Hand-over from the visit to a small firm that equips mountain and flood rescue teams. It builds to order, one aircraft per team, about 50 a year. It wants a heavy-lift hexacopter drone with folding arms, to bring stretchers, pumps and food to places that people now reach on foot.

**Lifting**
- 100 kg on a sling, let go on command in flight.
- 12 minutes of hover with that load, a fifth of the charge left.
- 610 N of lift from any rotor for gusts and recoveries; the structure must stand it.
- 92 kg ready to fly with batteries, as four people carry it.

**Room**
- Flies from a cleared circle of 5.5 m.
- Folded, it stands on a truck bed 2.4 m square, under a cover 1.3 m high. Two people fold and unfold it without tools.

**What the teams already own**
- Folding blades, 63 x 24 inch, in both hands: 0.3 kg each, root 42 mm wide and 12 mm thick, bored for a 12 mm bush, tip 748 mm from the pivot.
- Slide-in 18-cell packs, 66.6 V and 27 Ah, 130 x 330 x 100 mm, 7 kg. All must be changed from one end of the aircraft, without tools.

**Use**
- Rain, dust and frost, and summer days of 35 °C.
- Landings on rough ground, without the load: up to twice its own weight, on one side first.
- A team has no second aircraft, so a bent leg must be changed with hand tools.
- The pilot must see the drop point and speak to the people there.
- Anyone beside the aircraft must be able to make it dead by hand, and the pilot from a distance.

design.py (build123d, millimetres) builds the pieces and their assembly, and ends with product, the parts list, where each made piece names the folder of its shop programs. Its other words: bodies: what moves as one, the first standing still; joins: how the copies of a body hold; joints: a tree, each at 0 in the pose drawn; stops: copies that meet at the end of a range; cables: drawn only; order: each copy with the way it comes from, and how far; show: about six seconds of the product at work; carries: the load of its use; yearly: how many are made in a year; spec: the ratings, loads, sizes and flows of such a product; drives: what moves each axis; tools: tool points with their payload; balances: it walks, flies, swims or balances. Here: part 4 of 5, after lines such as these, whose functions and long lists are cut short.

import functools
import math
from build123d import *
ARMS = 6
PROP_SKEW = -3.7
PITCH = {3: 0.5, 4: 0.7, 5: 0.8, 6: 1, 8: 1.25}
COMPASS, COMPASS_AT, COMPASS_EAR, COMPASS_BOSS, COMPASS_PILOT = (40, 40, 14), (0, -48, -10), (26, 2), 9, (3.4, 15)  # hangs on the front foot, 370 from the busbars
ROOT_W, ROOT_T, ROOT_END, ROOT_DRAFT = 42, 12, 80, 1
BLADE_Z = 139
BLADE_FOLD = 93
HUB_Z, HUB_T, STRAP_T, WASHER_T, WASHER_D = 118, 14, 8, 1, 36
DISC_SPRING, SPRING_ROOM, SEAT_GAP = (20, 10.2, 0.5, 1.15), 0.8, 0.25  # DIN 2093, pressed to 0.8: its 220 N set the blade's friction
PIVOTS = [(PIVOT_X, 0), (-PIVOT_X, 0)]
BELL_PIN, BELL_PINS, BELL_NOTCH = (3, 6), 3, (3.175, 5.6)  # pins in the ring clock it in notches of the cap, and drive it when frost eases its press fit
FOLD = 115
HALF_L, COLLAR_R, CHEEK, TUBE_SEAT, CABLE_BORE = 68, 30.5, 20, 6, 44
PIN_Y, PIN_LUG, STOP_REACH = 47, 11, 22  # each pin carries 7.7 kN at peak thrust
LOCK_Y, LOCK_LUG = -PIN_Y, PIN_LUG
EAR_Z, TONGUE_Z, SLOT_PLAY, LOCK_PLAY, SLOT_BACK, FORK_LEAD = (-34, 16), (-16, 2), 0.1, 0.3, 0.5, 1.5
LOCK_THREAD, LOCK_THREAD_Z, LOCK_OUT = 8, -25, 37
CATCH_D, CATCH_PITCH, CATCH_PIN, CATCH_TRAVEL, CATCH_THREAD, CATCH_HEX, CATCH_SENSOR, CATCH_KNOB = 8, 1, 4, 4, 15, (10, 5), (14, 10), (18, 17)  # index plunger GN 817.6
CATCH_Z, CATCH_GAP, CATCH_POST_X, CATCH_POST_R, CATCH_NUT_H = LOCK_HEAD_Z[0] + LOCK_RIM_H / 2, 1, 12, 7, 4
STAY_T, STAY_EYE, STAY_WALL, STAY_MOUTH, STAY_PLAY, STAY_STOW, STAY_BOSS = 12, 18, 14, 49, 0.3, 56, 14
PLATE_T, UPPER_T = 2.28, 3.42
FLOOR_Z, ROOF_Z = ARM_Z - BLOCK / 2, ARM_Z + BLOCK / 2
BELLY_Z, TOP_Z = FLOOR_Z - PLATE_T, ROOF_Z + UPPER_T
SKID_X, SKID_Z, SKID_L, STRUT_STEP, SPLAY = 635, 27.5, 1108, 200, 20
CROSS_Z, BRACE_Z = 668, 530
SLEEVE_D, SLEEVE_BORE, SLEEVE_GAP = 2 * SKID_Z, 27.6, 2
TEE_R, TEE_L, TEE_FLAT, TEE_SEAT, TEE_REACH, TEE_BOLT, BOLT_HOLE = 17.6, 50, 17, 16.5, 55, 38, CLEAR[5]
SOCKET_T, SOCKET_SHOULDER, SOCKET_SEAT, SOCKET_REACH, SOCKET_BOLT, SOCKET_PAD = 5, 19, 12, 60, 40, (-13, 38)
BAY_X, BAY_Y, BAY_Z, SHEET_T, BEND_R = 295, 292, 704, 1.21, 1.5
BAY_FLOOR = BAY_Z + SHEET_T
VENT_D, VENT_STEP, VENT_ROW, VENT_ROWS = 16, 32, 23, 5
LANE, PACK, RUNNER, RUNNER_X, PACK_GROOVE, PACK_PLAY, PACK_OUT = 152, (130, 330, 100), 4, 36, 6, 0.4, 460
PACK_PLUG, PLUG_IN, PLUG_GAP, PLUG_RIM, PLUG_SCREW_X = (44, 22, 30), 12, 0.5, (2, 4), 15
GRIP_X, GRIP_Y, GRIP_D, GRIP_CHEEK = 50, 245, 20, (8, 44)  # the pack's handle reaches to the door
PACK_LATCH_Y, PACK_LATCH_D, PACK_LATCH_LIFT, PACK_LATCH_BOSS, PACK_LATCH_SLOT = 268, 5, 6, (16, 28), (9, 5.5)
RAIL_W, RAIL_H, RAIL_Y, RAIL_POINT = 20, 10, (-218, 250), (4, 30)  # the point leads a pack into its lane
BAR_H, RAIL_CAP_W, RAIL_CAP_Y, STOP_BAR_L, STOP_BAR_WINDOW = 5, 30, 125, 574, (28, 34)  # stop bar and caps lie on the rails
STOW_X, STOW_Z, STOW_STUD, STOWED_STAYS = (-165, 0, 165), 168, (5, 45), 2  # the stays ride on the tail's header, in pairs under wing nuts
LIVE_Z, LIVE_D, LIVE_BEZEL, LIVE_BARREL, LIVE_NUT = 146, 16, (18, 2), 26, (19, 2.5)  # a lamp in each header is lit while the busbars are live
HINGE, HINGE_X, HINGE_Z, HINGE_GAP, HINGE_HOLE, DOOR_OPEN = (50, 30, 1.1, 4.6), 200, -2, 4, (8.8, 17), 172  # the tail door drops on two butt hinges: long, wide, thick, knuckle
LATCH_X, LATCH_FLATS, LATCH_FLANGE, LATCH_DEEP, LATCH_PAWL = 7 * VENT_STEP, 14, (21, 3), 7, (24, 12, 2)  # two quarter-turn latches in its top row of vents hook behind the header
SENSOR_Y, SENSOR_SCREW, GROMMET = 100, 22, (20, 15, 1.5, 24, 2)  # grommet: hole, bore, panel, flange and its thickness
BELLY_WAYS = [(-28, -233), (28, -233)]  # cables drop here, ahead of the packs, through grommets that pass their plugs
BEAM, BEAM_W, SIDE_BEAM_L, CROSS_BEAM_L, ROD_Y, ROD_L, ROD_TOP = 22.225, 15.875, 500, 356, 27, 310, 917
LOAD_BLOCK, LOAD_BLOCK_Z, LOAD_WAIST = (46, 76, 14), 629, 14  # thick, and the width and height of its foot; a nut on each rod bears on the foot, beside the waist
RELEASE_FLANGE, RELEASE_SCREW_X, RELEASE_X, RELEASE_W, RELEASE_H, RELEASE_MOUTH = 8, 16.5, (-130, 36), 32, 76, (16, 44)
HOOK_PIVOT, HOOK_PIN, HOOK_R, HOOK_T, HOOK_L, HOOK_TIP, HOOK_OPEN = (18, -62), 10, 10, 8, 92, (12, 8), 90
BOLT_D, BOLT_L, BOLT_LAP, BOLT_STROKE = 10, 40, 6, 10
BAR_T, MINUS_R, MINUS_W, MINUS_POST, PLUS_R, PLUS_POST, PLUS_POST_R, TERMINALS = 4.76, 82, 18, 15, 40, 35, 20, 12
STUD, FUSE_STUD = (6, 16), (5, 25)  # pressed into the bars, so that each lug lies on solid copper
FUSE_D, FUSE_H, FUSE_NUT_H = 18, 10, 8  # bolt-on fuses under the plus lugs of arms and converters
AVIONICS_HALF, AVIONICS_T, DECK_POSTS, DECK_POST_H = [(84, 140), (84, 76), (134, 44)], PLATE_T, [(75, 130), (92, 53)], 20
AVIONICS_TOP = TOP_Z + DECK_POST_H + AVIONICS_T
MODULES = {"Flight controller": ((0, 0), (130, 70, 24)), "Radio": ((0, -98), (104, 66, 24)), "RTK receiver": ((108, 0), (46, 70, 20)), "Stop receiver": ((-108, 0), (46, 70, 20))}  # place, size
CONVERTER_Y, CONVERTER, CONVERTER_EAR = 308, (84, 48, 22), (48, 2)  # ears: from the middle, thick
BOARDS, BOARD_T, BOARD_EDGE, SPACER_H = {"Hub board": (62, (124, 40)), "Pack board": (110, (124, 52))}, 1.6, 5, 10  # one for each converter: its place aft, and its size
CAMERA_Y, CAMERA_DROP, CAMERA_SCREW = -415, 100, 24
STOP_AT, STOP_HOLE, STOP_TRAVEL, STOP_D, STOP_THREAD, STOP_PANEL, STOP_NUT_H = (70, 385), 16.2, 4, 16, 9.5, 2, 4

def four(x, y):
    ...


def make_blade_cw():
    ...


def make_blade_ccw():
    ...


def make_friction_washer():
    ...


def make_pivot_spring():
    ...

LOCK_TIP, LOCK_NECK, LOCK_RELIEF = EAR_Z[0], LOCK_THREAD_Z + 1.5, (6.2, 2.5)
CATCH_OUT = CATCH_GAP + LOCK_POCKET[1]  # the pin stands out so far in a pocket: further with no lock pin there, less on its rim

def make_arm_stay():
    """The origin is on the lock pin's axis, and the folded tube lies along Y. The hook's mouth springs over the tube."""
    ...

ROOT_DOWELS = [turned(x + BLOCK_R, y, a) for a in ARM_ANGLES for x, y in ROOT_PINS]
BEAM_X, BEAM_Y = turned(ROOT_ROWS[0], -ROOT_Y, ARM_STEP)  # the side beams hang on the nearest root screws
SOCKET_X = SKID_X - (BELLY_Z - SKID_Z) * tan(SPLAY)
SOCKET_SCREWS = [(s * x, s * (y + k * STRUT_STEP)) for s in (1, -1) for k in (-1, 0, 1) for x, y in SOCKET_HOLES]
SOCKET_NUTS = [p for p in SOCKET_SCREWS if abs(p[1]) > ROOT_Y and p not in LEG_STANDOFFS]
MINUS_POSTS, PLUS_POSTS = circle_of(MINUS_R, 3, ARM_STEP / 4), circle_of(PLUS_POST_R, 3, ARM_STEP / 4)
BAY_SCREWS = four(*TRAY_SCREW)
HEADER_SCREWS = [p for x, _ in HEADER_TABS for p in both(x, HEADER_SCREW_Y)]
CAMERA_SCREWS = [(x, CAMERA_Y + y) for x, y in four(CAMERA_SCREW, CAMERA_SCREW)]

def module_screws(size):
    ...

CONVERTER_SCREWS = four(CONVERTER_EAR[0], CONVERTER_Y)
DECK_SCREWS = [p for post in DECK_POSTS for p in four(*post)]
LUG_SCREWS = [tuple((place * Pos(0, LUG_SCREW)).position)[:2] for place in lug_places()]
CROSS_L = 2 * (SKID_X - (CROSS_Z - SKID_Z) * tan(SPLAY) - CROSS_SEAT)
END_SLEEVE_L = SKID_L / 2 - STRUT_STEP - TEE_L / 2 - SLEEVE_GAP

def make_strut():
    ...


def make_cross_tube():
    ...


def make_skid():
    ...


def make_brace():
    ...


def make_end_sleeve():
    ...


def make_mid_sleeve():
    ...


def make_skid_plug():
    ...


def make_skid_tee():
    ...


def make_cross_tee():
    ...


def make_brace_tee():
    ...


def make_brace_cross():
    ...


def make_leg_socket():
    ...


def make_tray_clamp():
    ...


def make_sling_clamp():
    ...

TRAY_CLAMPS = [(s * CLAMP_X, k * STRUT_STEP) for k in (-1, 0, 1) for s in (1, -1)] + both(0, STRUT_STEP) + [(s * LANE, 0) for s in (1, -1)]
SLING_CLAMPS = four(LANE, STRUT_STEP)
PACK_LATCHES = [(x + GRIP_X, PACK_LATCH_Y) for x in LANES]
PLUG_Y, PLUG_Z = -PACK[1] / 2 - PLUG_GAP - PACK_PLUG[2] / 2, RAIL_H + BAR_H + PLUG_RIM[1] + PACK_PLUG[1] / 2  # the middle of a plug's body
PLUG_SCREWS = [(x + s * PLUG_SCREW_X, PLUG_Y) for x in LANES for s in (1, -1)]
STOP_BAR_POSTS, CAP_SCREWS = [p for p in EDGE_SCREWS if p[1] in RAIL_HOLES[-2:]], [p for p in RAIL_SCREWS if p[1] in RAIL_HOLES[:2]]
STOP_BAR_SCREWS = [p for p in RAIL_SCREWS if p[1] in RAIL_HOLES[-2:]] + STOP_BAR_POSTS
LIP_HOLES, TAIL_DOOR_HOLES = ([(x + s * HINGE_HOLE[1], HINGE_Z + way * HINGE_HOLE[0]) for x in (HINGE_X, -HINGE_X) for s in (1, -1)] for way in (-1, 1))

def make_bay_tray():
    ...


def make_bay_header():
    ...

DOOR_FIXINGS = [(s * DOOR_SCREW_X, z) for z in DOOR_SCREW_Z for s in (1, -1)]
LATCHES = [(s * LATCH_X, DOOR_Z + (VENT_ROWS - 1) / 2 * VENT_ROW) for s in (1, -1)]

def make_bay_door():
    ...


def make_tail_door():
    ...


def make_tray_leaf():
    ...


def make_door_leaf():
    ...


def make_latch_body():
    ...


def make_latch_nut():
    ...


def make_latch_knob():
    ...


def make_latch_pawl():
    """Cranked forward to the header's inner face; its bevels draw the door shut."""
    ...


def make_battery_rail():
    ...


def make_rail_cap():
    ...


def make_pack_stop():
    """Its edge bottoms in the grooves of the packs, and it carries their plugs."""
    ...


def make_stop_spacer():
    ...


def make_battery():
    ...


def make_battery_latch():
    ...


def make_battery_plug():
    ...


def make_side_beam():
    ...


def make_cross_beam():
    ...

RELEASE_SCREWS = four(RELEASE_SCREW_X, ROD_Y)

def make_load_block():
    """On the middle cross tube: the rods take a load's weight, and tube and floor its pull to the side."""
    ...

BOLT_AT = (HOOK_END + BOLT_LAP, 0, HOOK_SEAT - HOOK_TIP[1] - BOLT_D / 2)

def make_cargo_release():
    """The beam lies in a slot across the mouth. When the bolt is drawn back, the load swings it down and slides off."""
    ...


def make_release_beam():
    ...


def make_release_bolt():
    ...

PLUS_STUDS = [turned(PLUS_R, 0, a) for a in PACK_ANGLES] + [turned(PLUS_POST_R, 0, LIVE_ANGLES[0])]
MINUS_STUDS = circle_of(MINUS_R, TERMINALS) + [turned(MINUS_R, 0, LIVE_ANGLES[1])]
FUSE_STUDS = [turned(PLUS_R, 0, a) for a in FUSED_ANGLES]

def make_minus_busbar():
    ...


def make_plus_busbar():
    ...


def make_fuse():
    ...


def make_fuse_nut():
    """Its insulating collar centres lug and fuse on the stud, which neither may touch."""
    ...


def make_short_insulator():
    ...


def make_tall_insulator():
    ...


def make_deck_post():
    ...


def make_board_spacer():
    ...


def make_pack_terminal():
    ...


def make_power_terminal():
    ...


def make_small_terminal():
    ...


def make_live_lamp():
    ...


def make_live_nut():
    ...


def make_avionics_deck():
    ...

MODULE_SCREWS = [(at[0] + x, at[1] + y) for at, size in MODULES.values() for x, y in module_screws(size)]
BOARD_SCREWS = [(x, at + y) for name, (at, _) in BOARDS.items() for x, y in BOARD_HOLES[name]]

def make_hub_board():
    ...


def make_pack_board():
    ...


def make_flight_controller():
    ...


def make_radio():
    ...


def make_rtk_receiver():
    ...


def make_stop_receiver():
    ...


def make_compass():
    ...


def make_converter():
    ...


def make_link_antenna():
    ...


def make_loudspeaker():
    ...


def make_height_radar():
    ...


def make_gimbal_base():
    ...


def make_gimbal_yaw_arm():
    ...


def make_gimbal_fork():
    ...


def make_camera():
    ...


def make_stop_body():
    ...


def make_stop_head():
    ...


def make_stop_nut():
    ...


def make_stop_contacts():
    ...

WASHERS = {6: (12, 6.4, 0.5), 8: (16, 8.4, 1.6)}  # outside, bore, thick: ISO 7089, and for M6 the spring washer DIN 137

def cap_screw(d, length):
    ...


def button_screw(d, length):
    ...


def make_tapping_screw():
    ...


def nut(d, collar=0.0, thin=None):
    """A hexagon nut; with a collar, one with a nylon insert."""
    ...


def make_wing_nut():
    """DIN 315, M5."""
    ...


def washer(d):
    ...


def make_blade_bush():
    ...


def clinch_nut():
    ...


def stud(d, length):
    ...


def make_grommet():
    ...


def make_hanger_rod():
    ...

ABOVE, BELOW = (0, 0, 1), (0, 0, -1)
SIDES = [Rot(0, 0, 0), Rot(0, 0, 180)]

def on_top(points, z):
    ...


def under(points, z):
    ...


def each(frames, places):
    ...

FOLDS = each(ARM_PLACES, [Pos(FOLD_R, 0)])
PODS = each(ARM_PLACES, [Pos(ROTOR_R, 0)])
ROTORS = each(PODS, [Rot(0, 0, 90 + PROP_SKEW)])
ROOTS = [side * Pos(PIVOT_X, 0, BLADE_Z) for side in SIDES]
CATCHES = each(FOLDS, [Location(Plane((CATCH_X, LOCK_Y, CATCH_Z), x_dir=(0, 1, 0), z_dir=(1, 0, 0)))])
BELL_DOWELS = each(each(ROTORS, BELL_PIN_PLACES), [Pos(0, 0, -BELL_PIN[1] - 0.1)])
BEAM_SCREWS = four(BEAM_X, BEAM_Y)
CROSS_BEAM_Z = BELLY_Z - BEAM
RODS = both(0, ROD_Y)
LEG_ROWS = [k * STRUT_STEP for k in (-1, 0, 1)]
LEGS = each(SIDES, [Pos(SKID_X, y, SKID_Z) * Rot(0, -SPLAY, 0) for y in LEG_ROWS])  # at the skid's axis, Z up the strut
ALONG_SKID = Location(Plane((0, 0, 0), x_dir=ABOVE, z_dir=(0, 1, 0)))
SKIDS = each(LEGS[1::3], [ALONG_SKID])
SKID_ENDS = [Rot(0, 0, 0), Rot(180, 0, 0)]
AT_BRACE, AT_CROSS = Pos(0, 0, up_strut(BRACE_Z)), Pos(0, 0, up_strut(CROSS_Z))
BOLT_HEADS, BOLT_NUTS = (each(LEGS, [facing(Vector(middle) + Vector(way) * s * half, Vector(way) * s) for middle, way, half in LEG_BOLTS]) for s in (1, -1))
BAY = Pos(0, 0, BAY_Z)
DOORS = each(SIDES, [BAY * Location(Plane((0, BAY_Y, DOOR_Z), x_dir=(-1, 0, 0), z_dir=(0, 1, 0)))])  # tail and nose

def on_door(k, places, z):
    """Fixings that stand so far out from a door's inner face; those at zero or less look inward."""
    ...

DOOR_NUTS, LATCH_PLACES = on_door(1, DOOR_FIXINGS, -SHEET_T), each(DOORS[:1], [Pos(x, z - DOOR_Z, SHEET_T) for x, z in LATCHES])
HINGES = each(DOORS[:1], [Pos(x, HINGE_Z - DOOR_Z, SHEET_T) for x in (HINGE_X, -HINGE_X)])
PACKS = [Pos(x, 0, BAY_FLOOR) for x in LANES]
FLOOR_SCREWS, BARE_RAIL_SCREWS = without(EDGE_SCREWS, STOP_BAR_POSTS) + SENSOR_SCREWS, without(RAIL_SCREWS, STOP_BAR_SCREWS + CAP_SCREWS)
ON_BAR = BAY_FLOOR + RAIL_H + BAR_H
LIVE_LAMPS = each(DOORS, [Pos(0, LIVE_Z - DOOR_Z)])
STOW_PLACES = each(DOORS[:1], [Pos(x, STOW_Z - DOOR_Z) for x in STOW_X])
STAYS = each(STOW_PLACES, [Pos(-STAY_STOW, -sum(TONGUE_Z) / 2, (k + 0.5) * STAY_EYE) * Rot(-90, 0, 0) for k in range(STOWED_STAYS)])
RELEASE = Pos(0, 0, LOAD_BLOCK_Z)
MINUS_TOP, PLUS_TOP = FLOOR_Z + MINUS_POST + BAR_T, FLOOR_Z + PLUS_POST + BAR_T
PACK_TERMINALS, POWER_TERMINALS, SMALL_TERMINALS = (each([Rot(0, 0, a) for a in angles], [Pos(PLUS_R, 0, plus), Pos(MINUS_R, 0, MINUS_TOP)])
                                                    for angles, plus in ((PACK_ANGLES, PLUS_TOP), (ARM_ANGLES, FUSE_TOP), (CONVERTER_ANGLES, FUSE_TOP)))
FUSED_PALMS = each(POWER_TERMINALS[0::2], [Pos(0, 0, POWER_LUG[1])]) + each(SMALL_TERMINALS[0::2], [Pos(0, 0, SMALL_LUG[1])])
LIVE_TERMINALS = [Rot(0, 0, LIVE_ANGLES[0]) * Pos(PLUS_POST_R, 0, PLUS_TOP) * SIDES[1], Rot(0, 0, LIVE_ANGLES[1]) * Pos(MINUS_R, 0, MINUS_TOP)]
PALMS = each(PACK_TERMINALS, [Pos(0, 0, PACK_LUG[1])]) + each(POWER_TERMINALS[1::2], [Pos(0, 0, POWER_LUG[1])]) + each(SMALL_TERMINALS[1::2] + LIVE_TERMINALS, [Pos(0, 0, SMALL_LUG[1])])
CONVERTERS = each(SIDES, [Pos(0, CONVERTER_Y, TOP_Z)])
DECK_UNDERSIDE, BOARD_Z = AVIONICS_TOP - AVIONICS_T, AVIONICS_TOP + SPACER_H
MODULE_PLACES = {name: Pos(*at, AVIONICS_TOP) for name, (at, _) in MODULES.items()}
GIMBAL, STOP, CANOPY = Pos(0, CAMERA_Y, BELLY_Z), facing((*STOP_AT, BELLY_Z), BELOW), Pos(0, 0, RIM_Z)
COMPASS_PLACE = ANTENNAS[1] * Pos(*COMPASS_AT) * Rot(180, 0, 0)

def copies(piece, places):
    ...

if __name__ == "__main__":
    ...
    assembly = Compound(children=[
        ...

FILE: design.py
        *copies(make_pivot_spring(), each(ROTORS, on_top(PIVOTS, HUB_Z + HUB_T - SPRING_ROOM))),  # Pivot spring
        *copies(make_friction_washer(), each(each(ROTORS, ROOTS), [Pos(0, 0, -ROOT_T / 2 - WASHER_T), Pos(0, 0, ROOT_T / 2)])),  # Friction washer
        *copies(make_blade_bush(), each(each(ROTORS, ROOTS), [Pos(0, 0, -ROOT_T / 2)])),  # Blade bush
        *copies(make_blade_ccw(), each(ROTORS[0::2], ROOTS)),  # Blade CCW
        *copies(make_blade_cw(), each(ROTORS[1::2], ROOTS)),  # Blade CW

        *copies(make_leg_socket(), each(SIDES, [Pos(SOCKET_X, y, BELLY_Z) for y in LEG_ROWS])),  # Leg socket
        *copies(cap_screw(6, 16), under(SOCKET_SCREWS, BELLY_Z - SOCKET_T)),  # Socket screw
        *copies(nut(6, 1.8), on_top(SOCKET_NUTS, FLOOR_Z)),  # Socket nut
        *copies(make_strut(), each(LEGS, [Pos(0, 0, TEE_SEAT)])),  # Strut
        *copies(make_cross_tee(), each(LEGS, [AT_CROSS * SIDES[1]])),  # Cross tee
        *copies(make_cross_tube(), [Pos(-CROSS_L / 2, y, CROSS_Z) * Rot(0, 90, 0) for y in LEG_ROWS]),  # Cross tube
        *copies(make_brace_tee(), [LEGS[k] * AT_BRACE * Rot(0, 0, a) for k, a in ((0, 90), (2, -90), (3, 90), (5, -90))]),  # Brace tee
        *copies(make_brace_cross(), each(LEGS[1::3], [AT_BRACE * Rot(0, 0, 90)])),  # Brace cross
        *copies(make_brace(), each(LEGS[1::3], [AT_BRACE * Rot(a, 0, 0) * Pos(0, 0, TEE_SEAT) for a in (90, -90)])),  # Brace
        *copies(make_skid_tee(), each(LEGS, [ALONG_SKID])),  # Skid tee
        *copies(make_skid(), each(SKIDS, [Pos(0, 0, -SKID_L / 2)])),  # Skid
        *copies(make_mid_sleeve(), each(each(SKIDS, SKID_ENDS), [Pos(0, 0, TEE_L / 2 + SLEEVE_GAP)])),  # Mid sleeve
        *copies(make_end_sleeve(), each(each(SKIDS, SKID_ENDS), [Pos(0, 0, SKID_L / 2 - END_SLEEVE_L)])),  # End sleeve
        *copies(make_skid_plug(), each(each(SKIDS, SKID_ENDS), [Pos(0, 0, SKID_L / 2)])),  # Skid plug
        *copies(cap_screw(5, 45), BOLT_HEADS),  # Leg bolt
        *copies(nut(5, 1.5), BOLT_NUTS),  # Leg nut

        *copies(make_tray_clamp(), on_top(TRAY_CLAMPS, CROSS_Z)),  # Tray clamp
        *copies(make_sling_clamp(), on_top(SLING_CLAMPS, CROSS_Z)),  # Sling clamp
        BAY * make_bay_tray(),  # Bay tray-1
        *copies(button_screw(4, 10), on_top(FLOOR_SCREWS, BAY_FLOOR)),  # Floor screw
        *copies(make_battery_rail(), [Pos(k * LANE, 0, BAY_FLOOR) for k in (-1, 0, 1)]),  # Battery rail
        *copies(button_screw(4, 20), on_top(BARE_RAIL_SCREWS, BAY_FLOOR + RAIL_H)),  # Rail screw
        *copies(make_rail_cap(), [Pos(k * LANE, 0, BAY_FLOOR + RAIL_H) for k in (-1, 0, 1)]),  # Rail cap
        *copies(button_screw(4, 25), on_top(CAP_SCREWS, ON_BAR)),  # Rail cap screw
        *copies(make_stop_spacer(), on_top(STOP_BAR_POSTS, BAY_FLOOR)),  # Pack stop spacer
        Pos(0, 0, BAY_FLOOR + RAIL_H) * make_pack_stop(),  # Pack stop-1
        *copies(button_screw(4, 25), on_top(STOP_BAR_SCREWS, ON_BAR)),  # Pack stop screw
        *copies(make_bay_header(), each([BAY], SIDES)),  # Bay header
        *copies(stud(*STOW_STUD), each(STOW_PLACES, [Pos(0, 0, -SHEET_T)])),  # Stay stud
        *copies(make_arm_stay(), STAYS),  # Arm stay
        *copies(make_wing_nut(), each(STOW_PLACES, [Pos(0, 0, STOWED_STAYS * STAY_EYE)])),  # Stay nut
        *copies(make_live_lamp(), LIVE_LAMPS),  # Live lamp
        *copies(make_live_nut(), LIVE_LAMPS),  # Live lamp nut
        *copies(button_screw(4, 6), under(BAY_SCREWS + HEADER_SCREWS, BELLY_Z - SHEET_T)),  # Bay screw
        DOORS[1] * make_bay_door(),  # Bay door-1
        *copies(clinch_nut(), DOOR_NUTS),  # Door nut
        *copies(button_screw(4, 6), on_door(1, DOOR_FIXINGS, SHEET_T)),  # Door screw
        DOORS[0] * make_tail_door(),  # Tail door-1
        *copies(make_tray_leaf(), HINGES),  # Tray leaf
        *copies(make_door_leaf(), HINGES),  # Door leaf
        *copies(button_screw(3, 8), on_door(0, LIP_HOLES + TAIL_DOOR_HOLES, SHEET_T + HINGE[2])),  # Leaf screw
        *copies(nut(3, 1.6), on_door(0, LIP_HOLES + TAIL_DOOR_HOLES, 0)),  # Leaf nut
        *copies(make_latch_body(), LATCH_PLACES),  # Latch body
        *copies(make_latch_nut(), LATCH_PLACES),  # Latch nut
        *copies(make_latch_knob(), LATCH_PLACES),  # Latch knob
        *copies(make_latch_pawl(), LATCH_PLACES),  # Latch pawl
        *copies(make_battery(), PACKS),  # Battery
        *copies(make_battery_latch(), on_top(PACK_LATCHES, BAY_FLOOR)),  # Battery latch
        *copies(make_battery_plug(), PACKS),  # Battery plug
        *copies(button_screw(4, 12), under(PLUG_SCREWS, BAY_FLOOR + RAIL_H)),  # Plug screw
        *copies(make_grommet(), on_top(BELLY_WAYS, BAY_FLOOR)),  # Grommet
        Pos(-LANE, SENSOR_Y, BAY_Z) * make_loudspeaker(),  # Loudspeaker-1
        Pos(LANE, SENSOR_Y, BAY_Z) * make_height_radar(),  # Height radar-1
        *copies(make_link_antenna(), on_top([(s * LANE, -SENSOR_Y) for s in (1, -1)], BAY_Z)),  # Link antenna

        *copies(make_side_beam(), each(SIDES, [Pos(BEAM_X, 0, BELLY_Z) * Rot(0, 0, 90)])),  # Side beam
        *copies(cap_screw(6, 35), under(BEAM_SCREWS, BELLY_Z - BEAM)),  # Beam screw
        *copies(make_cross_beam(), on_top(RODS, CROSS_BEAM_Z)),  # Cross beam
        *copies(cap_screw(6, 55), on_top(four(BEAM_X, ROD_Y), FLOOR_Z)),  # Beam bolt
        *copies(nut(6, 1.8), under(four(BEAM_X, ROD_Y), CROSS_BEAM_Z - BEAM)),  # Beam nut
        *copies(make_hanger_rod(), on_top(RODS, ROD_TOP)),  # Hanger rod
        *copies(nut(8, 2.4), on_top(RODS, CROSS_BEAM_Z) + under(RODS, LOAD_BLOCK_Z - RELEASE_FLANGE)),  # Rod nut
        *copies(nut(8), under(RODS, CROSS_BEAM_Z - BEAM)),  # Jam nut
        *copies(nut(8), on_top(RODS, LOAD_BLOCK_Z + LOAD_BLOCK[2])),  # Foot nut
        Pos(0, 0, CROSS_Z) * make_load_block(),  # Load block-1
        RELEASE * make_cargo_release(),  # Cargo release-1
        RELEASE * make_release_bolt(),  # Release bolt-1
        RELEASE * make_release_beam(),  # Release beam-1
        *copies(cap_screw(6, 20), under(RELEASE_SCREWS, LOAD_BLOCK_Z - RELEASE_FLANGE)),  # Release screw

        *copies(make_short_insulator(), on_top(MINUS_POSTS, FLOOR_Z)),  # Short insulator
        *copies(make_tall_insulator(), on_top(PLUS_POSTS, FLOOR_Z)),  # Tall insulator
        *copies(cap_screw(5, 8), under(MINUS_POSTS + PLUS_POSTS, BELLY_Z)),  # Insulator screw
        Pos(0, 0, MINUS_TOP - BAR_T) * make_minus_busbar(),  # Minus busbar-1
        Pos(0, 0, PLUS_TOP - BAR_T) * make_plus_busbar(),  # Plus busbar-1
        *copies(cap_screw(5, 10), on_top(MINUS_POSTS, MINUS_TOP) + on_top(PLUS_POSTS, PLUS_TOP)),  # Busbar screw
        *copies(make_power_terminal(), POWER_TERMINALS),  # Power terminal
        *copies(make_small_terminal(), SMALL_TERMINALS + LIVE_TERMINALS[1:]),  # Small terminal
        LIVE_TERMINALS[0] * make_small_terminal(),  # Fused terminal-1
        *copies(make_pack_terminal(), PACK_TERMINALS),  # Pack terminal
        *copies(stud(*STUD), on_top(PLUS_STUDS, PLUS_TOP - BAR_T) + on_top(MINUS_STUDS, MINUS_TOP - BAR_T)),  # Terminal stud
        *copies(washer(6), PALMS),  # Terminal washer
        *copies(nut(6), each(PALMS, [Pos(0, 0, WASHERS[6][2])])),  # Terminal nut
        *copies(stud(*FUSE_STUD), on_top(FUSE_STUDS, PLUS_TOP - BAR_T)),  # Fuse stud
        *copies(make_fuse(), on_top(FUSE_STUDS[:ARMS], PLUS_TOP)),  # Arm fuse
        *copies(make_fuse(), on_top(FUSE_STUDS[ARMS:], PLUS_TOP)),  # Converter fuse
        *copies(make_fuse_nut(), FUSED_PALMS),  # Fuse nut
        *copies(make_converter(), CONVERTERS),  # Converter
        *copies(clinch_nut(), under(CONVERTER_SCREWS, ROOF_Z)),  # Converter nut
        *copies(button_screw(4, 8), on_top(CONVERTER_SCREWS, TOP_Z + CONVERTER_EAR[1])),  # Converter screw
        *copies(make_deck_post(), on_top(DECK_SCREWS, TOP_Z)),  # Deck post
        *copies(button_screw(4, 12), under(DECK_SCREWS, ROOF_Z)),  # Post screw
        *copies(button_screw(4, 10), on_top(DECK_SCREWS, AVIONICS_TOP)),  # Deck screw
        Pos(0, 0, DECK_UNDERSIDE) * make_avionics_deck(),  # Avionics deck-1
        MODULE_PLACES["Flight controller"] * make_flight_controller(),  # Flight controller-1
        MODULE_PLACES["Radio"] * make_radio(),  # Radio-1
        MODULE_PLACES["RTK receiver"] * make_rtk_receiver(),  # RTK receiver-1
        MODULE_PLACES["Stop receiver"] * make_stop_receiver(),  # Stop receiver-1
        COMPASS_PLACE * make_compass(),  # Compass-1
        *copies(make_tapping_screw(), each([COMPASS_PLACE], [Pos(s * COMPASS_EAR[0], 0, COMPASS_EAR[1]) for s in (1, -1)])),  # Compass screw
        *copies(make_board_spacer(), on_top(BOARD_SCREWS, AVIONICS_TOP)),  # Board spacer
        *copies(button_screw(3, 6), under(MODULE_SCREWS + BOARD_SCREWS, DECK_UNDERSIDE)),  # Module screw
        Pos(0, BOARDS["Hub board"][0], BOARD_Z) * make_hub_board(),  # Hub board-1

        Pos(0, BOARDS["Pack board"][0], BOARD_Z) * make_pack_board(),  # Pack board-1
        *copies(button_screw(3, 6), on_top(BOARD_SCREWS, BOARD_Z + BOARD_T)),  # Board screw
        GIMBAL * make_gimbal_base(),  # Gimbal base-1
        GIMBAL * make_gimbal_yaw_arm(),  # Gimbal yaw arm-1
        GIMBAL * make_gimbal_fork(),  # Gimbal fork-1
        GIMBAL * make_camera(),  # Camera-1
        *copies(button_screw(4, 10), on_top(CAMERA_SCREWS, FLOOR_Z)),  # Camera screw
        STOP * make_stop_body(),  # Stop body-1
        STOP * make_stop_head(),  # Stop head-1
        STOP * Pos(0, 0, STOP_PANEL - PLATE_T) * make_stop_nut(),  # Stop nut-1
        STOP * make_stop_contacts(),  # Stop contacts-1
    ])


# ================================================================ product
def names(piece, *numbers):
    return [f"{piece}-{n}" for n in numbers]


def first(piece, count, skip=0):
    return names(piece, *range(skip + 1, skip + count + 1))


def share(piece, k, count=1):
    """The copies that belong to the k-th arm, leg or side, from 0."""
    return first(piece, count, k * count)


def one(piece, k=0):
    return f"{piece}-{k + 1}"


def blade_name(k, b):
    return one("Blade CW" if k % 2 else "Blade CCW", k // 2 * 2 + b)


def point(place, *at):
    return [round(v, 3) for v in (place * Pos(*at)).position]


def heading(place, *way):
    return [round(v, 6) for v in ((place * Pos(*way)).position - place.position).normalized()]


def thread(d, start, end, male=False, pitch=None):
    return {"male": male, "d": d, "pitch": pitch or PITCH[d], "from": list(start), "to": list(end)}


def made(folder, material, finish, **more):
    return {"folder": folder, "material": material, "finish": finish, **more}


def bought(name, material, finish, grams, **more):
    return {"bought": name, "material": material, "finish": finish, "grams": grams, **more}


def standard(name, *pieces, finish="blackened steel"):
    return {piece: {"bought": name, "finish": finish} for piece in pieces}


def module(name, size, grams, finish):
    return bought(name, "aluminium", finish, grams, threads=[thread(3, (x, y, 0), (x, y, 6)) for x, y in module_screws(size)])


def post_threads(d, height, depth):
    return [thread(d, (0, 0, 0), (0, 0, depth)), thread(d, (0, 0, height), (0, 0, height - depth))]


AL6061, AL7075, AL5052 = "aluminium 6061-T6", "aluminium 7075-T6", "aluminium 5052-H32"
ANODISED, BLACK, GREY = "#1c1c1c anodised", "#1e1e1e plastic", "#525149 plastic"
STATOR = "frameless outrunner stator 147 x 30, 36 slots, 38 rpm/V, 75 V, 120 A, 195 A peak, class H (180 C), with thermistor"
GIMBAL_UNIT = "three-axis gimbal camera 12 V 15 W, with motors, encoders and slip rings"
STOP_UNIT = "emergency stop button 16 mm, 30 mm head, twist release, 2 NC"
RELEASE_UNIT = "cargo release hook 300 kg, load-opened beam on a sear bolt, with linear actuator 12 V 20 W, whose screw keeps the bolt shut without power; load cell, CAN and hand knob"
CATCH_UNIT = "index plunger GN 817.6, M8x1, pin 4, travel 4, spring 4 to 10 N, with rest position and position sensor 12 V"
PACK_UNIT = ("18S slide-in lithium pack 66.6 V 27 Ah, 10C and 15C burst, with handle and sprung latch, protection board, fuse, thermistor, solid-state main switch with precharge, "
             "isolated and supervised RUN input and CAN")
LIVE_UNIT = "panel indicator lamp 16 mm, LED, 12 to 110 V DC, red, 1 W"
HINGE_UNIT = "machine butt hinge 50 x 30 x 1.1, steel, with plain 3.3 mm holes"
LATCH_UNIT = "quarter-turn latch with wing knob and sprung detent, for a 16 x 14 mm hole, grip 2.4"
ARM_TUBE = "3K carbon tube 50 x 45 with an outer glass ply against galvanic corrosion, cut ends and holes sealed"
SHOULDER_THREAD = [thread(8, (0, 0, -2.8), (0, 0, -13), True)]
BULKHEAD_THREAD = [thread(12, (0, 0, 0), (0, 0, -12), True, 1)]
HUNG_THREADS = [thread(4, (s * SENSOR_SCREW, 0, 0), (s * SENSOR_SCREW, 0, -11)) for s in (1, -1)]

PIECES = {
    "Lower plate": made("lower_plate", AL7075, ANODISED),
    "Upper plate": made("upper_plate", AL7075, ANODISED),
    "Side web": made("side_web", AL7075, ANODISED),
    "Standoff": made("standoff", AL6061, "aluminium"),
    "Root block": made("root_block", AL7075, ANODISED),
    "Canopy": made("canopy", "ASA", GREY),
    "Canopy lug": made("canopy_lug", "PA12", BLACK),
    "Antenna foot": made("antenna_foot", "PA12", BLACK),
    "Hub liner": made("hub_liner", "PC", BLACK),
    "Arm boot": made("arm_boot", "foam", "black foam"),
    "Inner hinge": made("inner_hinge", AL7075, ANODISED, threads=[thread(LOCK_THREAD, (0, LOCK_Y, LOCK_THREAD_Z), (0, LOCK_Y, EAR_Z[0]))]),
    "Outer hinge": made("outer_hinge", AL7075, ANODISED, threads=[thread(CATCH_D, (CHEEK, LOCK_Y, CATCH_Z), (CATCH_POST_X, LOCK_Y, CATCH_Z), False, CATCH_PITCH)]),
    "Lock pin": made("lock_pin", "stainless steel 420", "blackened steel", threads=[thread(LOCK_THREAD, (0, 0, LOCK_NECK - LOCK_RELIEF[1]), (0, 0, LOCK_TIP), True)]),
    "Lock bush": made("lock_bush", "phosphor bronze", "bronze"),
    "Conduit anchor": made("conduit_anchor", "PA12", BLACK),
    "Fold guard": made("fold_guard", "PA12", BLACK),
    "Pod saddle": made("pod_saddle", AL6061, ANODISED),
    "Pod strap": made("pod_strap", AL6061, ANODISED),
    "Motor deck": made("motor_deck", AL7075, ANODISED),
    "Air baffle": made("air_baffle", "phenolic laminate", BLACK),
    "Lead sleeve": made("lead_sleeve", "PA12", BLACK),
    "Pod shell": made("pod_shell", "ASA", BLACK),
    "Pod cap": made("pod_cap", "ASA", BLACK),
    "Motor base": made("motor_base", AL6061, ANODISED),
    "Outer spacer": made("outer_spacer", AL6061, "aluminium"),
    "Inner spacer": made("inner_spacer", AL6061, "aluminium"),
    "Motor shaft": made("motor_shaft", "alloy steel 42CrMo4", "steel"),
    "Retainer": made("retainer", AL7075, "aluminium"),
    "Rotor cap": made("rotor_cap", AL6061, ANODISED),
    "Rotor ring": made("rotor_ring", "mild steel S235", "#1e1e1e paint"),
    "Hub": made("hub", AL7075, ANODISED),
    "Hub strap": made("hub_strap", AL7075, ANODISED),
    "Friction washer": made("friction_washer", "phenolic laminate", BLACK),
    "Leg socket": made("leg_socket", AL6061, ANODISED),
    "Strut": made("strut", AL7075, ANODISED),
    "Cross tee": made("cross_tee", AL6061, ANODISED),
    "Cross tube": made("cross_tube", AL7075, ANODISED),
    "Brace tee": made("brace_tee", AL6061, ANODISED),
    "Brace cross": made("brace_cross", AL6061, ANODISED),
    "Brace": made("brace", AL6061, ANODISED),
    "Skid tee": made("skid_tee", AL6061, ANODISED),
    "Skid": made("skid", AL7075, ANODISED),
    "Mid sleeve": made("mid_sleeve", "foam", "black foam"),
    "End sleeve": made("end_sleeve", "foam", "black foam"),
    "Tray clamp": made("tray_clamp", AL6061, ANODISED),
    "Sling clamp": made("sling_clamp", AL6061, ANODISED),
    "Bay tray": made("bay_tray", AL5052, ANODISED),
    "Bay header": made("bay_header", AL5052, ANODISED),
    "Bay door": made("bay_door", AL5052, ANODISED),
    "Tail door": made("tail_door", AL5052, ANODISED),
    "Battery rail": made("battery_rail", "acetal (POM)", BLACK),
    "Pack stop": made("pack_stop", "acetal (POM)", BLACK),
    "Side beam": made("side_beam", AL7075, ANODISED),
    "Cross beam": made("cross_beam", AL7075, ANODISED),
    "Load block": made("load_block", AL7075, ANODISED),
    "Minus busbar": made("minus_busbar", "copper", "tin"),
    "Plus busbar": made("plus_busbar", "copper", "tin"),
    "Avionics deck": made("avionics_deck", AL7075, ANODISED),
    "Hub board": made("hub_board", "FR4", "green plastic"),
    "Pack board": made("pack_board", "FR4", "green plastic"),
    "Arm stay": made("arm_stay", "PA12", BLACK),
    "Rail cap": made("rail_cap", "acetal (POM)", BLACK),

    "Arm stub": bought(f"{ARM_TUBE}, stub length", "carbon fibre", "#1c1c1c plastic", 242),
    "Arm tube": bought(f"{ARM_TUBE}, arm length", "carbon fibre", "#1c1c1c plastic", 490),
    "Blade CW": bought("folding propeller blade 63 x 24 inch, clockwise, carbon on a foam core, balanced in pairs", "carbon fibre", "#303030 plastic", 300),
    "Blade CCW": bought("folding propeller blade 63 x 24 inch, anticlockwise, carbon on a foam core, balanced in pairs", "carbon fibre", "#303030 plastic", 300),
    "Edge trim": bought("EPDM edge protector profile 12 x 12.5, by the metre", "rubber EPDM", "#b5d31c rubber", 330),
    "Stator stack": bought(STATOR, "steel", "steel", 1200),
    "Stator windings": bought(STATOR, "copper", "copper", 500),
    "Magnet ring": bought("42-pole NdFeB magnet ring 155 x 32 for a frameless outrunner, grade SH (150 C)", "steel", "nickel", 285),
    "Speed controller": bought("potted FOC speed controller with finned base, 18S, 100 V parts, 200 A, opto PWM input, telemetry, thermistor and sensor inputs, lamp output", "aluminium", "aluminium", 530),
    "Arm plug": bought("keyed plug, 2 poles 180 A and 4 signal pins, with latch", "PA6", "#e07a10 plastic", 25),
    "Lamp": bought("LED navigation lamp 12 V 2 W", "PC", "#3a3a3a plastic", 12),
    "Battery": bought(PACK_UNIT, "ABS", "#26282b plastic", 6960),
    "Battery latch": bought(PACK_UNIT, "steel", "zinc steel", 14),
    "Battery plug": bought("blind-mate battery plug, 2 poles 300 A and 4 signal pins, keyed, touch-proof, floating 1.5 in its foot", "PA6", "#e07a10 plastic", 90,
                           threads=[thread(4, (s * PLUG_SCREW_X, PLUG_Y, RAIL_H + BAR_H), (s * PLUG_SCREW_X, PLUG_Y, RAIL_H + BAR_H + 9)) for s in (1, -1)]),
    "Arm fuse": bought("bolt-on fuse 150 A 80 V DC, slow, 10 kA breaking", "copper", "tin", 14),
    "Converter fuse": bought("bolt-on fuse 30 A 80 V DC, 10 kA breaking", "copper", "tin", 14),
    "Fuse nut": bought("insulating nut M5 for bolt-on fuses, self-locking", "PA6-GF30", "#a02818 plastic", 2.5, threads=[thread(FUSE_STUD[0], (0, 0, 0), (0, 0, FUSE_NUT_H))]),
    "Catch body": bought(CATCH_UNIT, "steel", "blackened steel", 14, threads=[thread(CATCH_D, (0, 0, -1), (0, 0, -CATCH_THREAD), True, CATCH_PITCH)]),
    "Catch pin": bought(CATCH_UNIT, "steel", BLACK, 7),
    "Lanyard ring": bought("welded ring 14.5 x 1.5, stainless", "stainless steel", "stainless steel", 0.7),
    "Lanyard tab": bought("crimped eye M5 for 1.5 mm wire rope, stainless", "stainless steel", "stainless steel", 1),
    "Live lamp": bought(LIVE_UNIT, "brass", "red plastic", 23, threads=[thread(LIVE_D, (0, 0, 0), (0, 0, 2 - LIVE_BARREL), True, 1)]),
    "Live lamp nut": bought(LIVE_UNIT, "brass", "nickel", 2.4, threads=[thread(LIVE_D, (0, 0, -SHEET_T), (0, 0, -SHEET_T - LIVE_NUT[1]), False, 1)]),
    "Fused terminal": bought("ring terminal M6 with sealed in-line fuse 1 A 125 V DC", "copper", "tin", 4),
    "Converter": bought("DC-DC converter 30-90 V to 12 V 15 A, fused input, short-circuit proof", "aluminium", "aluminium", 140),
    "Flight controller": module("flight controller 12 V 5 W, two diode-isolated supply inputs, three damped inertial sensors, barometer, six motor ports, two CAN buses, two switch inputs", MODULES["Flight controller"][1], 160, "#c0281e paint"),
    "Radio": module("data and video radio 12 V 15 W, 30 km, two antenna ports, with fan", MODULES["Radio"][1], 190, "aluminium"),
    "RTK receiver": module("dual-antenna RTK GNSS receiver 5 V 1 W", MODULES["RTK receiver"][1], 60, ANODISED),
    "Stop receiver": module("remote emergency stop receiver 12 V 1 W, own radio link and back-up supply, two latching NC contacts that it tests one at a time", MODULES["Stop receiver"][1], 70, "yellow paint"),
    "Compass": bought("magnetometer module 5 V 0.1 W", "ABS", BLACK, 20),
    "Antenna": bought("helical GNSS antenna 27 x 34, M12 bulkhead", "PC", BLACK, 22, threads=BULKHEAD_THREAD),
    "Link antenna": bought("dipole antenna 2.4 GHz, 110 long, flange foot", "PC", BLACK, 35, threads=HUNG_THREADS),
    "Stop antenna": bought("stub antenna 2.4 GHz 27 x 34, M12 bulkhead", "PC", BLACK, 22, threads=BULKHEAD_THREAD),
    "Loudspeaker": bought("horn loudspeaker 12 V 30 W, with amplifier and speech module, CAN", "ABS", BLACK, 600, threads=HUNG_THREADS),
    "Height radar": bought("24 GHz radar altimeter 12 V 2 W, CAN", "ABS", BLACK, 110, threads=HUNG_THREADS),
    "Gimbal base": bought(GIMBAL_UNIT, "aluminium", ANODISED, 130, threads=[thread(4, (x, y, 0), (x, y, -10)) for x, y in four(CAMERA_SCREW, CAMERA_SCREW)]),
    "Gimbal yaw arm": bought(GIMBAL_UNIT, "aluminium", ANODISED, 110),
    "Gimbal fork": bought(GIMBAL_UNIT, "aluminium", ANODISED, 100),
    "Camera": bought(GIMBAL_UNIT, "aluminium", ANODISED, 260),
    "Stop body": bought(STOP_UNIT, "PA6", "yellow plastic", 5, threads=[thread(STOP_D, (0, 0, -0.5), (0, 0, -STOP_THREAD), True, 1)]),
    "Stop head": bought(STOP_UNIT, "PA6", "red plastic", 6),
    "Stop nut": bought(STOP_UNIT, "PA6", BLACK, 1.5, threads=[thread(STOP_D, (0, 0, -STOP_PANEL), (0, 0, -STOP_PANEL - STOP_NUT_H), False, 1)]),
    "Stop contacts": bought(STOP_UNIT, "PA6", BLACK, 5),
    "Short insulator": bought("standoff insulator 14 x 15, M5, 600 V", "PA6-GF30", "#a02818 plastic", 6, threads=post_threads(5, MINUS_POST, 6.5)),
    "Tall insulator": bought("standoff insulator 14 x 35, M5, 600 V", "PA6-GF30", "#a02818 plastic", 12, threads=post_threads(5, PLUS_POST, 10)),
    "Pack terminal": bought("bare ring terminal 35 mm2, M6", "copper", "tin", 11),
    "Power terminal": bought("bare ring terminal 16 mm2, M6", "copper", "tin", 4.9),
    "Small terminal": bought("bare ring terminal 6 mm2, M6", "copper", "tin", 2.1),
    "Deck post": bought("aluminium round spacer M4 x 20, threaded, outside 8", "aluminium", "aluminium", 2.16, threads=[thread(4, (0, 0, 0), (0, 0, DECK_POST_H))]),
    "Pack stop spacer": bought("aluminium round spacer M4 x 10, plain, outside 8", "aluminium", "aluminium", 0.97),
    "Board spacer": bought("aluminium round spacer M3 x 10, threaded, outside 6", "aluminium", "aluminium", 0.6, threads=[thread(3, (0, 0, 0), (0, 0, SPACER_H))]),
    "Grommet": bought("rubber grommet for a 20 mm hole, 20 x 15, 1.5 mm panel", "rubber", "black rubber", 1.9, flexible=True),
    "Skid plug": bought("rubber end plug for 1 1/8 inch tube", "rubber EPDM", "black rubber", 5),
    "Cargo release": bought(RELEASE_UNIT, "aluminium", ANODISED, 780),
    "Release beam": bought(RELEASE_UNIT, "steel", "steel", 92),
    "Release bolt": bought(RELEASE_UNIT, "steel", "steel", 25),
    "Tray leaf": bought(HINGE_UNIT, "steel", "blackened steel", 10),
    "Door leaf": bought(HINGE_UNIT, "steel", "blackened steel", 7.3),
    "Latch body": bought(LATCH_UNIT, "zinc", "#1e1e1e paint", 12, threads=[thread(VENT_D, (0, 0, -0.5), (0, 0, -LATCH_DEEP), True, 1)]),
    "Latch nut": bought(LATCH_UNIT, "steel", "zinc steel", 4.5, threads=[thread(VENT_D, (0, 0, -SHEET_T), (0, 0, -SHEET_T - 4), False, 1)]),
    "Latch knob": bought(LATCH_UNIT, "PA6-GF30", BLACK, 6),
    "Latch pawl": bought(LATCH_UNIT, "steel", "zinc steel", 5.5),
    "Pivot spring": bought("disc spring DIN 2093 C, 20 x 10.2 x 0.5, 254 N", "spring steel", "blackened steel", 0.91, flexible=True),
    "Bearing spring": bought("wave spring washer for bearing 6004, 41.6 x 35 x 0.5, 75 N", "spring steel", "blackened steel", 1.56, flexible=True),
    "Lock handle": bought("slotted spring pin ISO 8752 5 x 50, heavy duty", "spring steel", "blackened steel", 4.7),
    "Circlip": bought("bore circlip DIN 472 42 x 1.75, groove 44.5 x 1.85", "spring steel", "blackened steel", 5.4, flexible=True),
    "Fold bush": bought("flanged composite bush 10 x 12 x 9, flange 18", "steel", "bronze", 3.4),
    "Blade bush": bought("wrapped composite bush 10 x 12 x 12", "steel", "bronze", 3.1),
    "Fold pin": bought("shoulder screw 10 x 50, M8, ISO 7379, 12.9", "steel", "blackened steel", 45.1, threads=SHOULDER_THREAD),
    "Pivot screw": bought("shoulder screw 10 x 25, M8, ISO 7379, 12.9", "steel", "blackened steel", 29.7, threads=SHOULDER_THREAD),
    **standard("BEARING 6004", "Bearing outer ring", "Bearing inner ring", finish="steel"),
    **standard("ISO4762 M4x10", "Shell screw", "Cap screw"),
    **standard("ISO4762 M4x12", "Retainer screw"),
    **standard("ISO4762 M4x20", "Controller screw"),
    **standard("ISO4762 M5x8", "Insulator screw", "Arm locating screw", "Stub port screw", "Arm port screw"),
    **standard("ISO4762 M5x10", "Busbar screw", "Root locating screw"),
    **standard("ISO4762 M5x12", "Stub locating screw"),
    **standard("ISO4762 M5x45", "Leg bolt"),
    **standard("ISO4762 M5x70", "Clamp screw"),
    **standard("ISO4762 M6x12", "Upper plate screw", "Lower plate screw"),
    **standard("STUD M5x25", "Fuse stud", finish="zinc steel"),
    **standard("STUD M5x45", "Stay stud", finish="zinc steel"),
    **standard("STUD M6x16", "Terminal stud", finish="zinc steel"),
    **standard("ISO4762 M6x16", "Motor screw", "Socket screw"),
    **standard("ISO4762 M6x20", "Release screw"),
    **standard("ISO4762 M6x35", "Beam screw"),
    **standard("ISO4762 M6x45", "Hub screw"),
    **standard("ISO4762 M6x55", "Beam bolt"),
    **standard("ISO7380 M3x6", "Module screw", "Board screw"),
    **standard("ISO7380 M3x8", "Leaf screw"),
    **standard("ISO7380 M4x6", "Bay screw", "Door screw"),
    **standard("ISO7380 M4x8", "Converter screw"),
    **standard("ISO7380 M4x10", "Canopy screw", "Floor screw", "Camera screw", "Deck screw"),
    **standard("ISO7380 M4x12", "Plug screw", "Post screw"),
    **standard("ISO7380 M4x20", "Rail screw"),
    **standard("ISO7380 M4x25", "Pack stop screw", "Rail cap screw"),
    **standard("TAPPING 4.2x16", "Cowl screw"),
    **standard("TAPPING 4.2x16", "Compass screw", finish="stainless steel"),
    **standard("ISO10511 M3", "Leaf nut"),
    **standard("ISO7040 M5", "Leg nut"),
    **standard("ISO7040 M6", "Socket nut", "Beam nut"),
    **standard("ISO7040 M8", "Fold nut", "Pivot nut", "Rod nut"),
    **standard("ISO4032 M8", "Jam nut", "Foot nut", finish="zinc steel"),
    **standard("ISO4035 M8x1", "Catch nut"),
    **standard("DIN315 M5", "Stay nut", finish="zinc steel"),
    **standard("ISO7089 M8", "Fold washer", "Pivot washer"),
    **standard("DIN137 M6", "Terminal washer", finish="zinc steel"),
    **standard("ORING 10x1.5", "Lock ring", finish="black rubber"),
    **standard("ISO4035 M12x1", "Antenna nut", finish="zinc steel"),
    **standard("CLINCH M4", "Plate nut", "Converter nut", "Door nut", finish="zinc steel"),  # those in 7075 are of the hardened grade
    **standard("ISO4032 M6", "Terminal nut", finish="zinc steel"),
    **standard("INSERT M4x8", "Lug insert", finish="brass"),
    **standard("ISO2338 3x6", "Bell pin", finish="steel"),
    **standard("ISO2338 4x8", "Saddle dowel", finish="steel"),
    **standard("ISO2338 6x12", "Root dowel", finish="steel"),
    **standard("ROD M8x310", "Hanger rod", finish="zinc steel"),  # class 8.8
}

# ---------------------------------------------------------------- bodies and joints
IN_ARM = {"Outer hinge": 1, "Arm tube": 1, "Arm locating screw": 1, "Arm port screw": 2, "Fold bush": 2, "Lock bush": 1, "Catch body": 1, "Catch nut": 1, "Fold guard": 1, "Pod saddle": 2, "Pod strap": 2, "Saddle dowel": 2, "Motor deck": 1, "Air baffle": 1, "Lead sleeve": 1,
          "Clamp screw": 4, "Speed controller": 1, "Arm plug": 1, "Controller screw": 4, "Pod shell": 1, "Pod cap": 1, "Shell screw": 2, "Cap screw": 2, "Cowl screw": 2, "Lamp": 1,
          "Motor base": 1, "Motor screw": 4, "Stator stack": 1, "Stator windings": 1, "Bearing outer ring": 2, "Outer spacer": 1, "Bearing spring": 1, "Circlip": 1}
IN_ROTOR = {"Motor shaft": 1, "Bearing inner ring": 2, "Inner spacer": 1, "Retainer": 1, "Retainer screw": 3, "Rotor cap": 1, "Rotor ring": 1, "Bell pin": BELL_PINS, "Magnet ring": 1,
            "Hub": 1, "Hub strap": 1, "Hub screw": 4, "Pivot screw": 2, "Pivot washer": 2, "Pivot nut": 2, "Pivot spring": 2, "Friction washer": 4}
CAMERA_AXES = [("camera yaw", "frame", "Gimbal base-1", "Gimbal yaw arm-1", ABOVE, [-150, 150]), ("camera roll", "camera yaw", "Gimbal yaw arm-1", "Gimbal fork-1", (0, 1, 0), [-30, 30]),
               ("camera pitch", "camera roll", "Gimbal fork-1", "Camera-1", (-1, 0, 0), [-90, 30])]
UNLOCKED = 360 * LOCK_OUT / PITCH[LOCK_THREAD]  # the thread lets go after six and a half turns, and the pin is then pulled
MAKE_WAY = 75  # the arm ahead is folded so far first


def stowed(k):
    """An arm ready to fold: the catch drawn back, the lock pin out, and both blades laid along the tube."""
    n = k % ARMS + 1
    return {f"catch {n}": CATCH_OUT, f"lock {n}": UNLOCKED, f"rotor {n}": -PROP_SKEW, f"blade {n}a": 90, f"blade {n}b": -90}


BODIES, JOINTS, STOPS, DRIVES = {"frame": ["Lower plate-1"]}, [], [], []
for k in range(ARMS):
    n = k + 1
    BODIES[f"lock pin {n}"] = share("Lock pin", k) + share("Lock ring", k) + share("Lock handle", k) + share("Lanyard ring", k)
    BODIES[f"catch {n}"] = share("Catch pin", k)
    BODIES[f"arm {n}"] = [copy for piece, count in IN_ARM.items() for copy in share(piece, k, count)]
    BODIES[f"rotor {n}"] = [copy for piece, count in IN_ROTOR.items() for copy in share(piece, k, count)]
    JOINTS += [
        {"name": f"lock {n}", "type": "screw", "on": "frame", "moves": f"lock pin {n}", "at": point(FOLDS[k], 0, LOCK_Y, 0), "axis": ABOVE, "pitch": PITCH[LOCK_THREAD], "range": [0, UNLOCKED], "comes_out": True,
         "holds_by": [one("Catch pin", k), one("Lock pin", k)], "after": {f"catch {n}": CATCH_OUT}},
        {"name": f"fold {n}", "type": "hinge", "on": "frame", "moves": f"arm {n}", "at": point(FOLDS[k], 0, PIN_Y, 0), "axis": ABOVE, "range": [0, FOLD],
         "holds_by": [one("Lock pin", k), one("Lock bush", k)], "after": {**stowed(k), **stowed(k + 1), f"fold {n % ARMS + 1}": MAKE_WAY}},
        {"name": f"catch {n}", "type": "slide", "on": f"arm {n}", "moves": f"catch {n}", "at": point(CATCHES[k], 0, 0, 0), "axis": heading(CATCHES[k], *ABOVE), "range": [0, CATCH_OUT],
         "holds_by": [one("Catch body", k), one("Catch pin", k)]},
        {"name": f"rotor {n}", "type": "hinge", "on": f"arm {n}", "moves": f"rotor {n}", "at": point(PODS[k], 0, 0, BLADE_Z), "axis": ABOVE}]
    STOPS += [{"joint": f"fold {n}", "at": a, "between": [one("Outer hinge", k), one("Inner hinge", k)]} for a in (0, FOLD)]
    DRIVES += [{"joint": f"rotor {n}", "by": [one("Stator stack", k), one("Magnet ring", k)], "rated": 28.8, "peak": 49, "speed": 12300}]
    for b, letter in enumerate("ab"):
        blade_joint = f"blade {n}{letter}"
        BODIES[blade_joint] = [blade_name(k, b), one("Blade bush", 2 * k + b)]
        JOINTS += [{"name": blade_joint, "type": "hinge", "on": f"rotor {n}", "moves": blade_joint, "at": point(ROTORS[k] * ROOTS[b], 0, 0, 0), "axis": ABOVE, "range": [-BLADE_FOLD, BLADE_FOLD],
                    "holds_by": [one("Friction washer", 4 * k + 2 * b), blade_name(k, b)]}]
        STOPS += [{"joint": blade_joint, "at": s * BLADE_FOLD, "between": [blade_name(k, b), one("Hub", k)]} for s in (1, -1)]
for axis_name, carrier, fixed, moving, axis_way, sweep_range in CAMERA_AXES:
    BODIES[axis_name] = [moving]
    JOINTS += [{"name": axis_name, "type": "hinge", "on": carrier, "moves": axis_name, "at": point(GIMBAL, 0, 0, -CAMERA_DROP), "axis": axis_way, "range": sweep_range}]
    DRIVES += [{"joint": axis_name, "by": [fixed, moving], "rated": 0.1, "peak": 0.25, "speed": 120}]
BODIES["stop head"] = ["Stop head-1"]
JOINTS += [{"name": "stop", "type": "slide", "on": "frame", "moves": "stop head", "at": point(STOP, 0, 0, 0), "axis": ABOVE, "range": [0, STOP_TRAVEL], "holds_by": ["Stop body-1", "Stop head-1"]}]
BODIES["release bolt"], BODIES["release beam"] = ["Release bolt-1"], ["Release beam-1"]
JOINTS += [{"name": "release", "type": "slide", "on": "frame", "moves": "release bolt", "at": point(RELEASE, *BOLT_AT), "axis": (-1, 0, 0), "range": [0, BOLT_STROKE]},
           {"name": "hook", "type": "hinge", "on": "frame", "moves": "release beam", "at": point(RELEASE, HOOK_PIVOT[0], 0, HOOK_PIVOT[1]), "axis": (0, -1, 0), "range": [0, HOOK_OPEN],
            "holds_by": ["Release bolt-1", "Release beam-1"], "after": {"release": BOLT_STROKE}}]
STOPS += [{"joint": "hook", "at": a, "between": ["Release beam-1", "Cargo release-1"]} for a in (0, HOOK_OPEN)]
DRIVES += [{"joint": "release", "by": ["Cargo release-1", "Release bolt-1"], "rated": 350, "peak": 500, "speed": 20}]
UNLATCHED = {f"latch {k + 1}": 90 for k in range(len(LATCHES))}
BODIES["tail door"] = ["Tail door-1", *first("Door leaf", 2), *first("Latch body", 2), *first("Latch nut", 2), *first("Leaf screw", 4, 4), *first("Leaf nut", 4, 4)]
JOINTS += [{"name": "tail door", "type": "hinge", "on": "frame", "moves": "tail door", "at": point(HINGES[0], 0, 0, HINGE[3] / 2), "axis": (-1, 0, 0), "range": [0, DOOR_OPEN],
            "holds_by": ["Latch pawl-1", "Bay header-1"], "after": UNLATCHED}]
STOPS += [{"joint": "tail door", "at": 0, "between": ["Tail door-1", "Bay header-1"]}, {"joint": "tail door", "at": DOOR_OPEN, "between": ["Leaf screw-5", "Leaf screw-1"]}]
for k, (latch, turn) in enumerate(UNLATCHED.items()):
    BODIES[latch] = [one("Latch knob", k), one("Latch pawl", k)]
    JOINTS += [{"name": latch, "type": "hinge", "on": "tail door", "moves": latch, "at": point(LATCH_PLACES[k], 0, 0, 0), "axis": (0, 1, 0), "range": [0, turn], "holds_by": [one("Latch body", k), one("Latch knob", k)]}]
for k, place in enumerate(PACKS):
    pack, latch = f"pack {k + 1}", f"pack latch {k + 1}"
    BODIES[pack], BODIES[latch] = share("Battery", k), share("Battery latch", k)
    JOINTS += [{"name": pack, "type": "slide", "on": "frame", "moves": pack, "at": point(place, 0, 0, 0), "axis": (0, 1, 0), "range": [0, PACK_OUT], "comes_out": True,
                "holds_by": [one("Battery latch", k), "Bay tray-1"], "after": {**UNLATCHED, "tail door": DOOR_OPEN, latch: PACK_LATCH_LIFT}},
               {"name": latch, "type": "slide", "on": pack, "moves": latch, "at": point(place, GRIP_X, PACK_LATCH_Y, 0), "axis": ABOVE, "range": [0, PACK_LATCH_LIFT], "holds_by": [one("Battery", k), one("Battery latch", k)]}]
    STOPS += [{"joint": pack, "at": 0, "between": [one("Battery", k), "Pack stop-1"]}]


# ---------------------------------------------------------------- joins
def joined(piece, count, other, others, how):
    """Each copy of a piece, joined to its share of the other's copies."""
    return [[one(piece, k), one(other, k * others // count), how] for k in range(count)]


def cross_tube_at(y):
    return one("Cross tube", LEG_ROWS.index(y))


# Every machine screw without a locking nut or spring washer has a dry locking patch, and those that reach a carbon tube go in wet with sealant
# The lug inserts are heat-set and the arm plugs plugged in ("press"), and the grommets folded into their holes ("snap")
LUGS = len(LUG_SCREWS)
BAR_STUDS = {"Plus busbar": first("Terminal stud", len(PLUS_STUDS)) + first("Fuse stud", len(FUSE_STUDS)), "Minus busbar": first("Terminal stud", len(MINUS_STUDS), len(PLUS_STUDS))}
ON_CROSS_TUBES = (("Tray clamp", TRAY_CLAMPS), ("Sling clamp", SLING_CLAMPS), ("Load block", [(0, 0)]))
JOINS = [
    *joined("Converter nut", len(CONVERTER_SCREWS), "Upper plate", 1, "press"), *[[copy, one(bar), "press"] for bar, studs in BAR_STUDS.items() for copy in studs],
    *joined("Plate nut", len(BAY_SCREWS + HEADER_SCREWS), "Lower plate", 1, "press"), ["Edge trim-1", "Lower plate-1", "glue"], ["Hub liner-1", "Lower plate-1", "glue"],
    *joined("Canopy lug", LUGS, "Canopy", 1, "glue"), *joined("Lug insert", LUGS, "Canopy lug", LUGS, "press"), *joined("Antenna foot", 2, "Canopy", 1, "glue"),
    *[[one("Root dowel", k), one("Root block", k // 2 % ARMS), "press"] for k in range(2 * len(ROOT_DOWELS))], *joined("Arm boot", ARMS, "Arm stub", ARMS, "press"),
    *joined("Arm stub", ARMS, "Root block", ARMS, "glue"), *joined("Inner hinge", ARMS, "Arm stub", ARMS, "glue"), *joined("Outer hinge", ARMS, "Arm tube", ARMS, "glue"),
    *joined("Fold guard", ARMS, "Outer hinge", ARMS, "glue"),
    *joined("Fold bush", 2 * ARMS, "Outer hinge", ARMS, "press"), *joined("Lock bush", ARMS, "Outer hinge", ARMS, "press"), *joined("Lock handle", ARMS, "Lock pin", ARMS, "press"),
    *joined("Saddle dowel", 2 * ARMS, "Pod saddle", 2 * ARMS, "press"), *joined("Air baffle", ARMS, "Motor deck", ARMS, "glue"), *joined("Lead sleeve", ARMS, "Motor deck", ARMS, "glue"),
    *joined("Arm plug", ARMS, "Speed controller", ARMS, "press"),
    *joined("Lamp", ARMS, "Pod shell", ARMS, "glue"), *joined("Stator stack", ARMS, "Motor base", ARMS, "glue"), *joined("Magnet ring", ARMS, "Rotor ring", ARMS, "glue"),
    *joined("Rotor cap", ARMS, "Rotor ring", ARMS, "press"), *joined("Motor shaft", ARMS, "Rotor cap", ARMS, "press"), *joined("Bell pin", len(BELL_DOWELS), "Rotor ring", ARMS, "press"),
    *joined("Bearing inner ring", 2 * ARMS, "Motor shaft", ARMS, "press"), *[[one("Bearing outer ring", 2 * k + 1), one("Motor base", k), "press"] for k in range(ARMS)],
    *[[one("Blade bush", 2 * k + b), blade_name(k, b), "glue"] for k in range(ARMS) for b in (0, 1)],
    *joined("Brace", 4, "Brace tee", 4, "glue"), *joined("Brace", 4, "Brace cross", 2, "glue"),
    *[join for piece in ("Mid sleeve", "End sleeve", "Skid plug") for join in joined(piece, 4, "Skid", 2, "press")],
    *[[one(piece, k), cross_tube_at(y), "glue"] for piece, places in ON_CROSS_TUBES for k, (_, y) in enumerate(places)], *joined("Grommet", len(BELLY_WAYS), "Bay tray", 1, "snap"),
    *[[one("Door nut", k), holder, "press"] for k, holder in enumerate(2 * ["Bay tray-1"] + 2 * ["Bay header-2"])],
    *[[copy, "Bay header-1", "press"] for copy in first("Stay stud", len(STOW_X))],
]


# ---------------------------------------------------------------- order of assembly
def put(what, way=None, travel=0):
    return {"put": what, "from": list(way), "travel": travel} if way else {"put": what}


def built(group, steps, way, travel):
    return [{"group": group, "steps": steps}, put([f"@{group}"], way, travel)]


def one_by_one(piece, places, numbers, travel):
    """Screws and nuts that each come along their own axis."""
    return [put([one(piece, k)], heading(places[k], *ABOVE), travel) for k in numbers]


def stub_steps(k):
    out, aside = heading(FOLDS[k], 1, 0, 0), heading(FOLDS[k], 0, -1, 0)
    top, bottom = share("Stub port screw", k, 2)
    return [put(share("Root block", k)), put(share("Root dowel", k, 2), ABOVE, 12), put(share("Root dowel", k + ARMS, 2), BELOW, 12), put(share("Arm stub", k), out, 115), put(share("Root locating screw", k), aside, 15),
            put(share("Arm boot", k), out, 280), put(share("Inner hinge", k), out, 70), put(share("Lanyard tab", k), ABOVE, 5), put([top], ABOVE, 15), put([bottom], BELOW, 15)]


def anchor_steps(k):
    """Once the arm's leads are drawn through the stub with their plug, the anchor is closed round their conduit."""
    lower, upper = share("Conduit anchor", k, 2)
    return [*built(f"anchor {k + 1}", [put([lower]), put([upper], ABOVE, 6)], heading(FOLDS[k], 1, 0, 0), 48), put(share("Stub locating screw", k), BELOW, 18)]
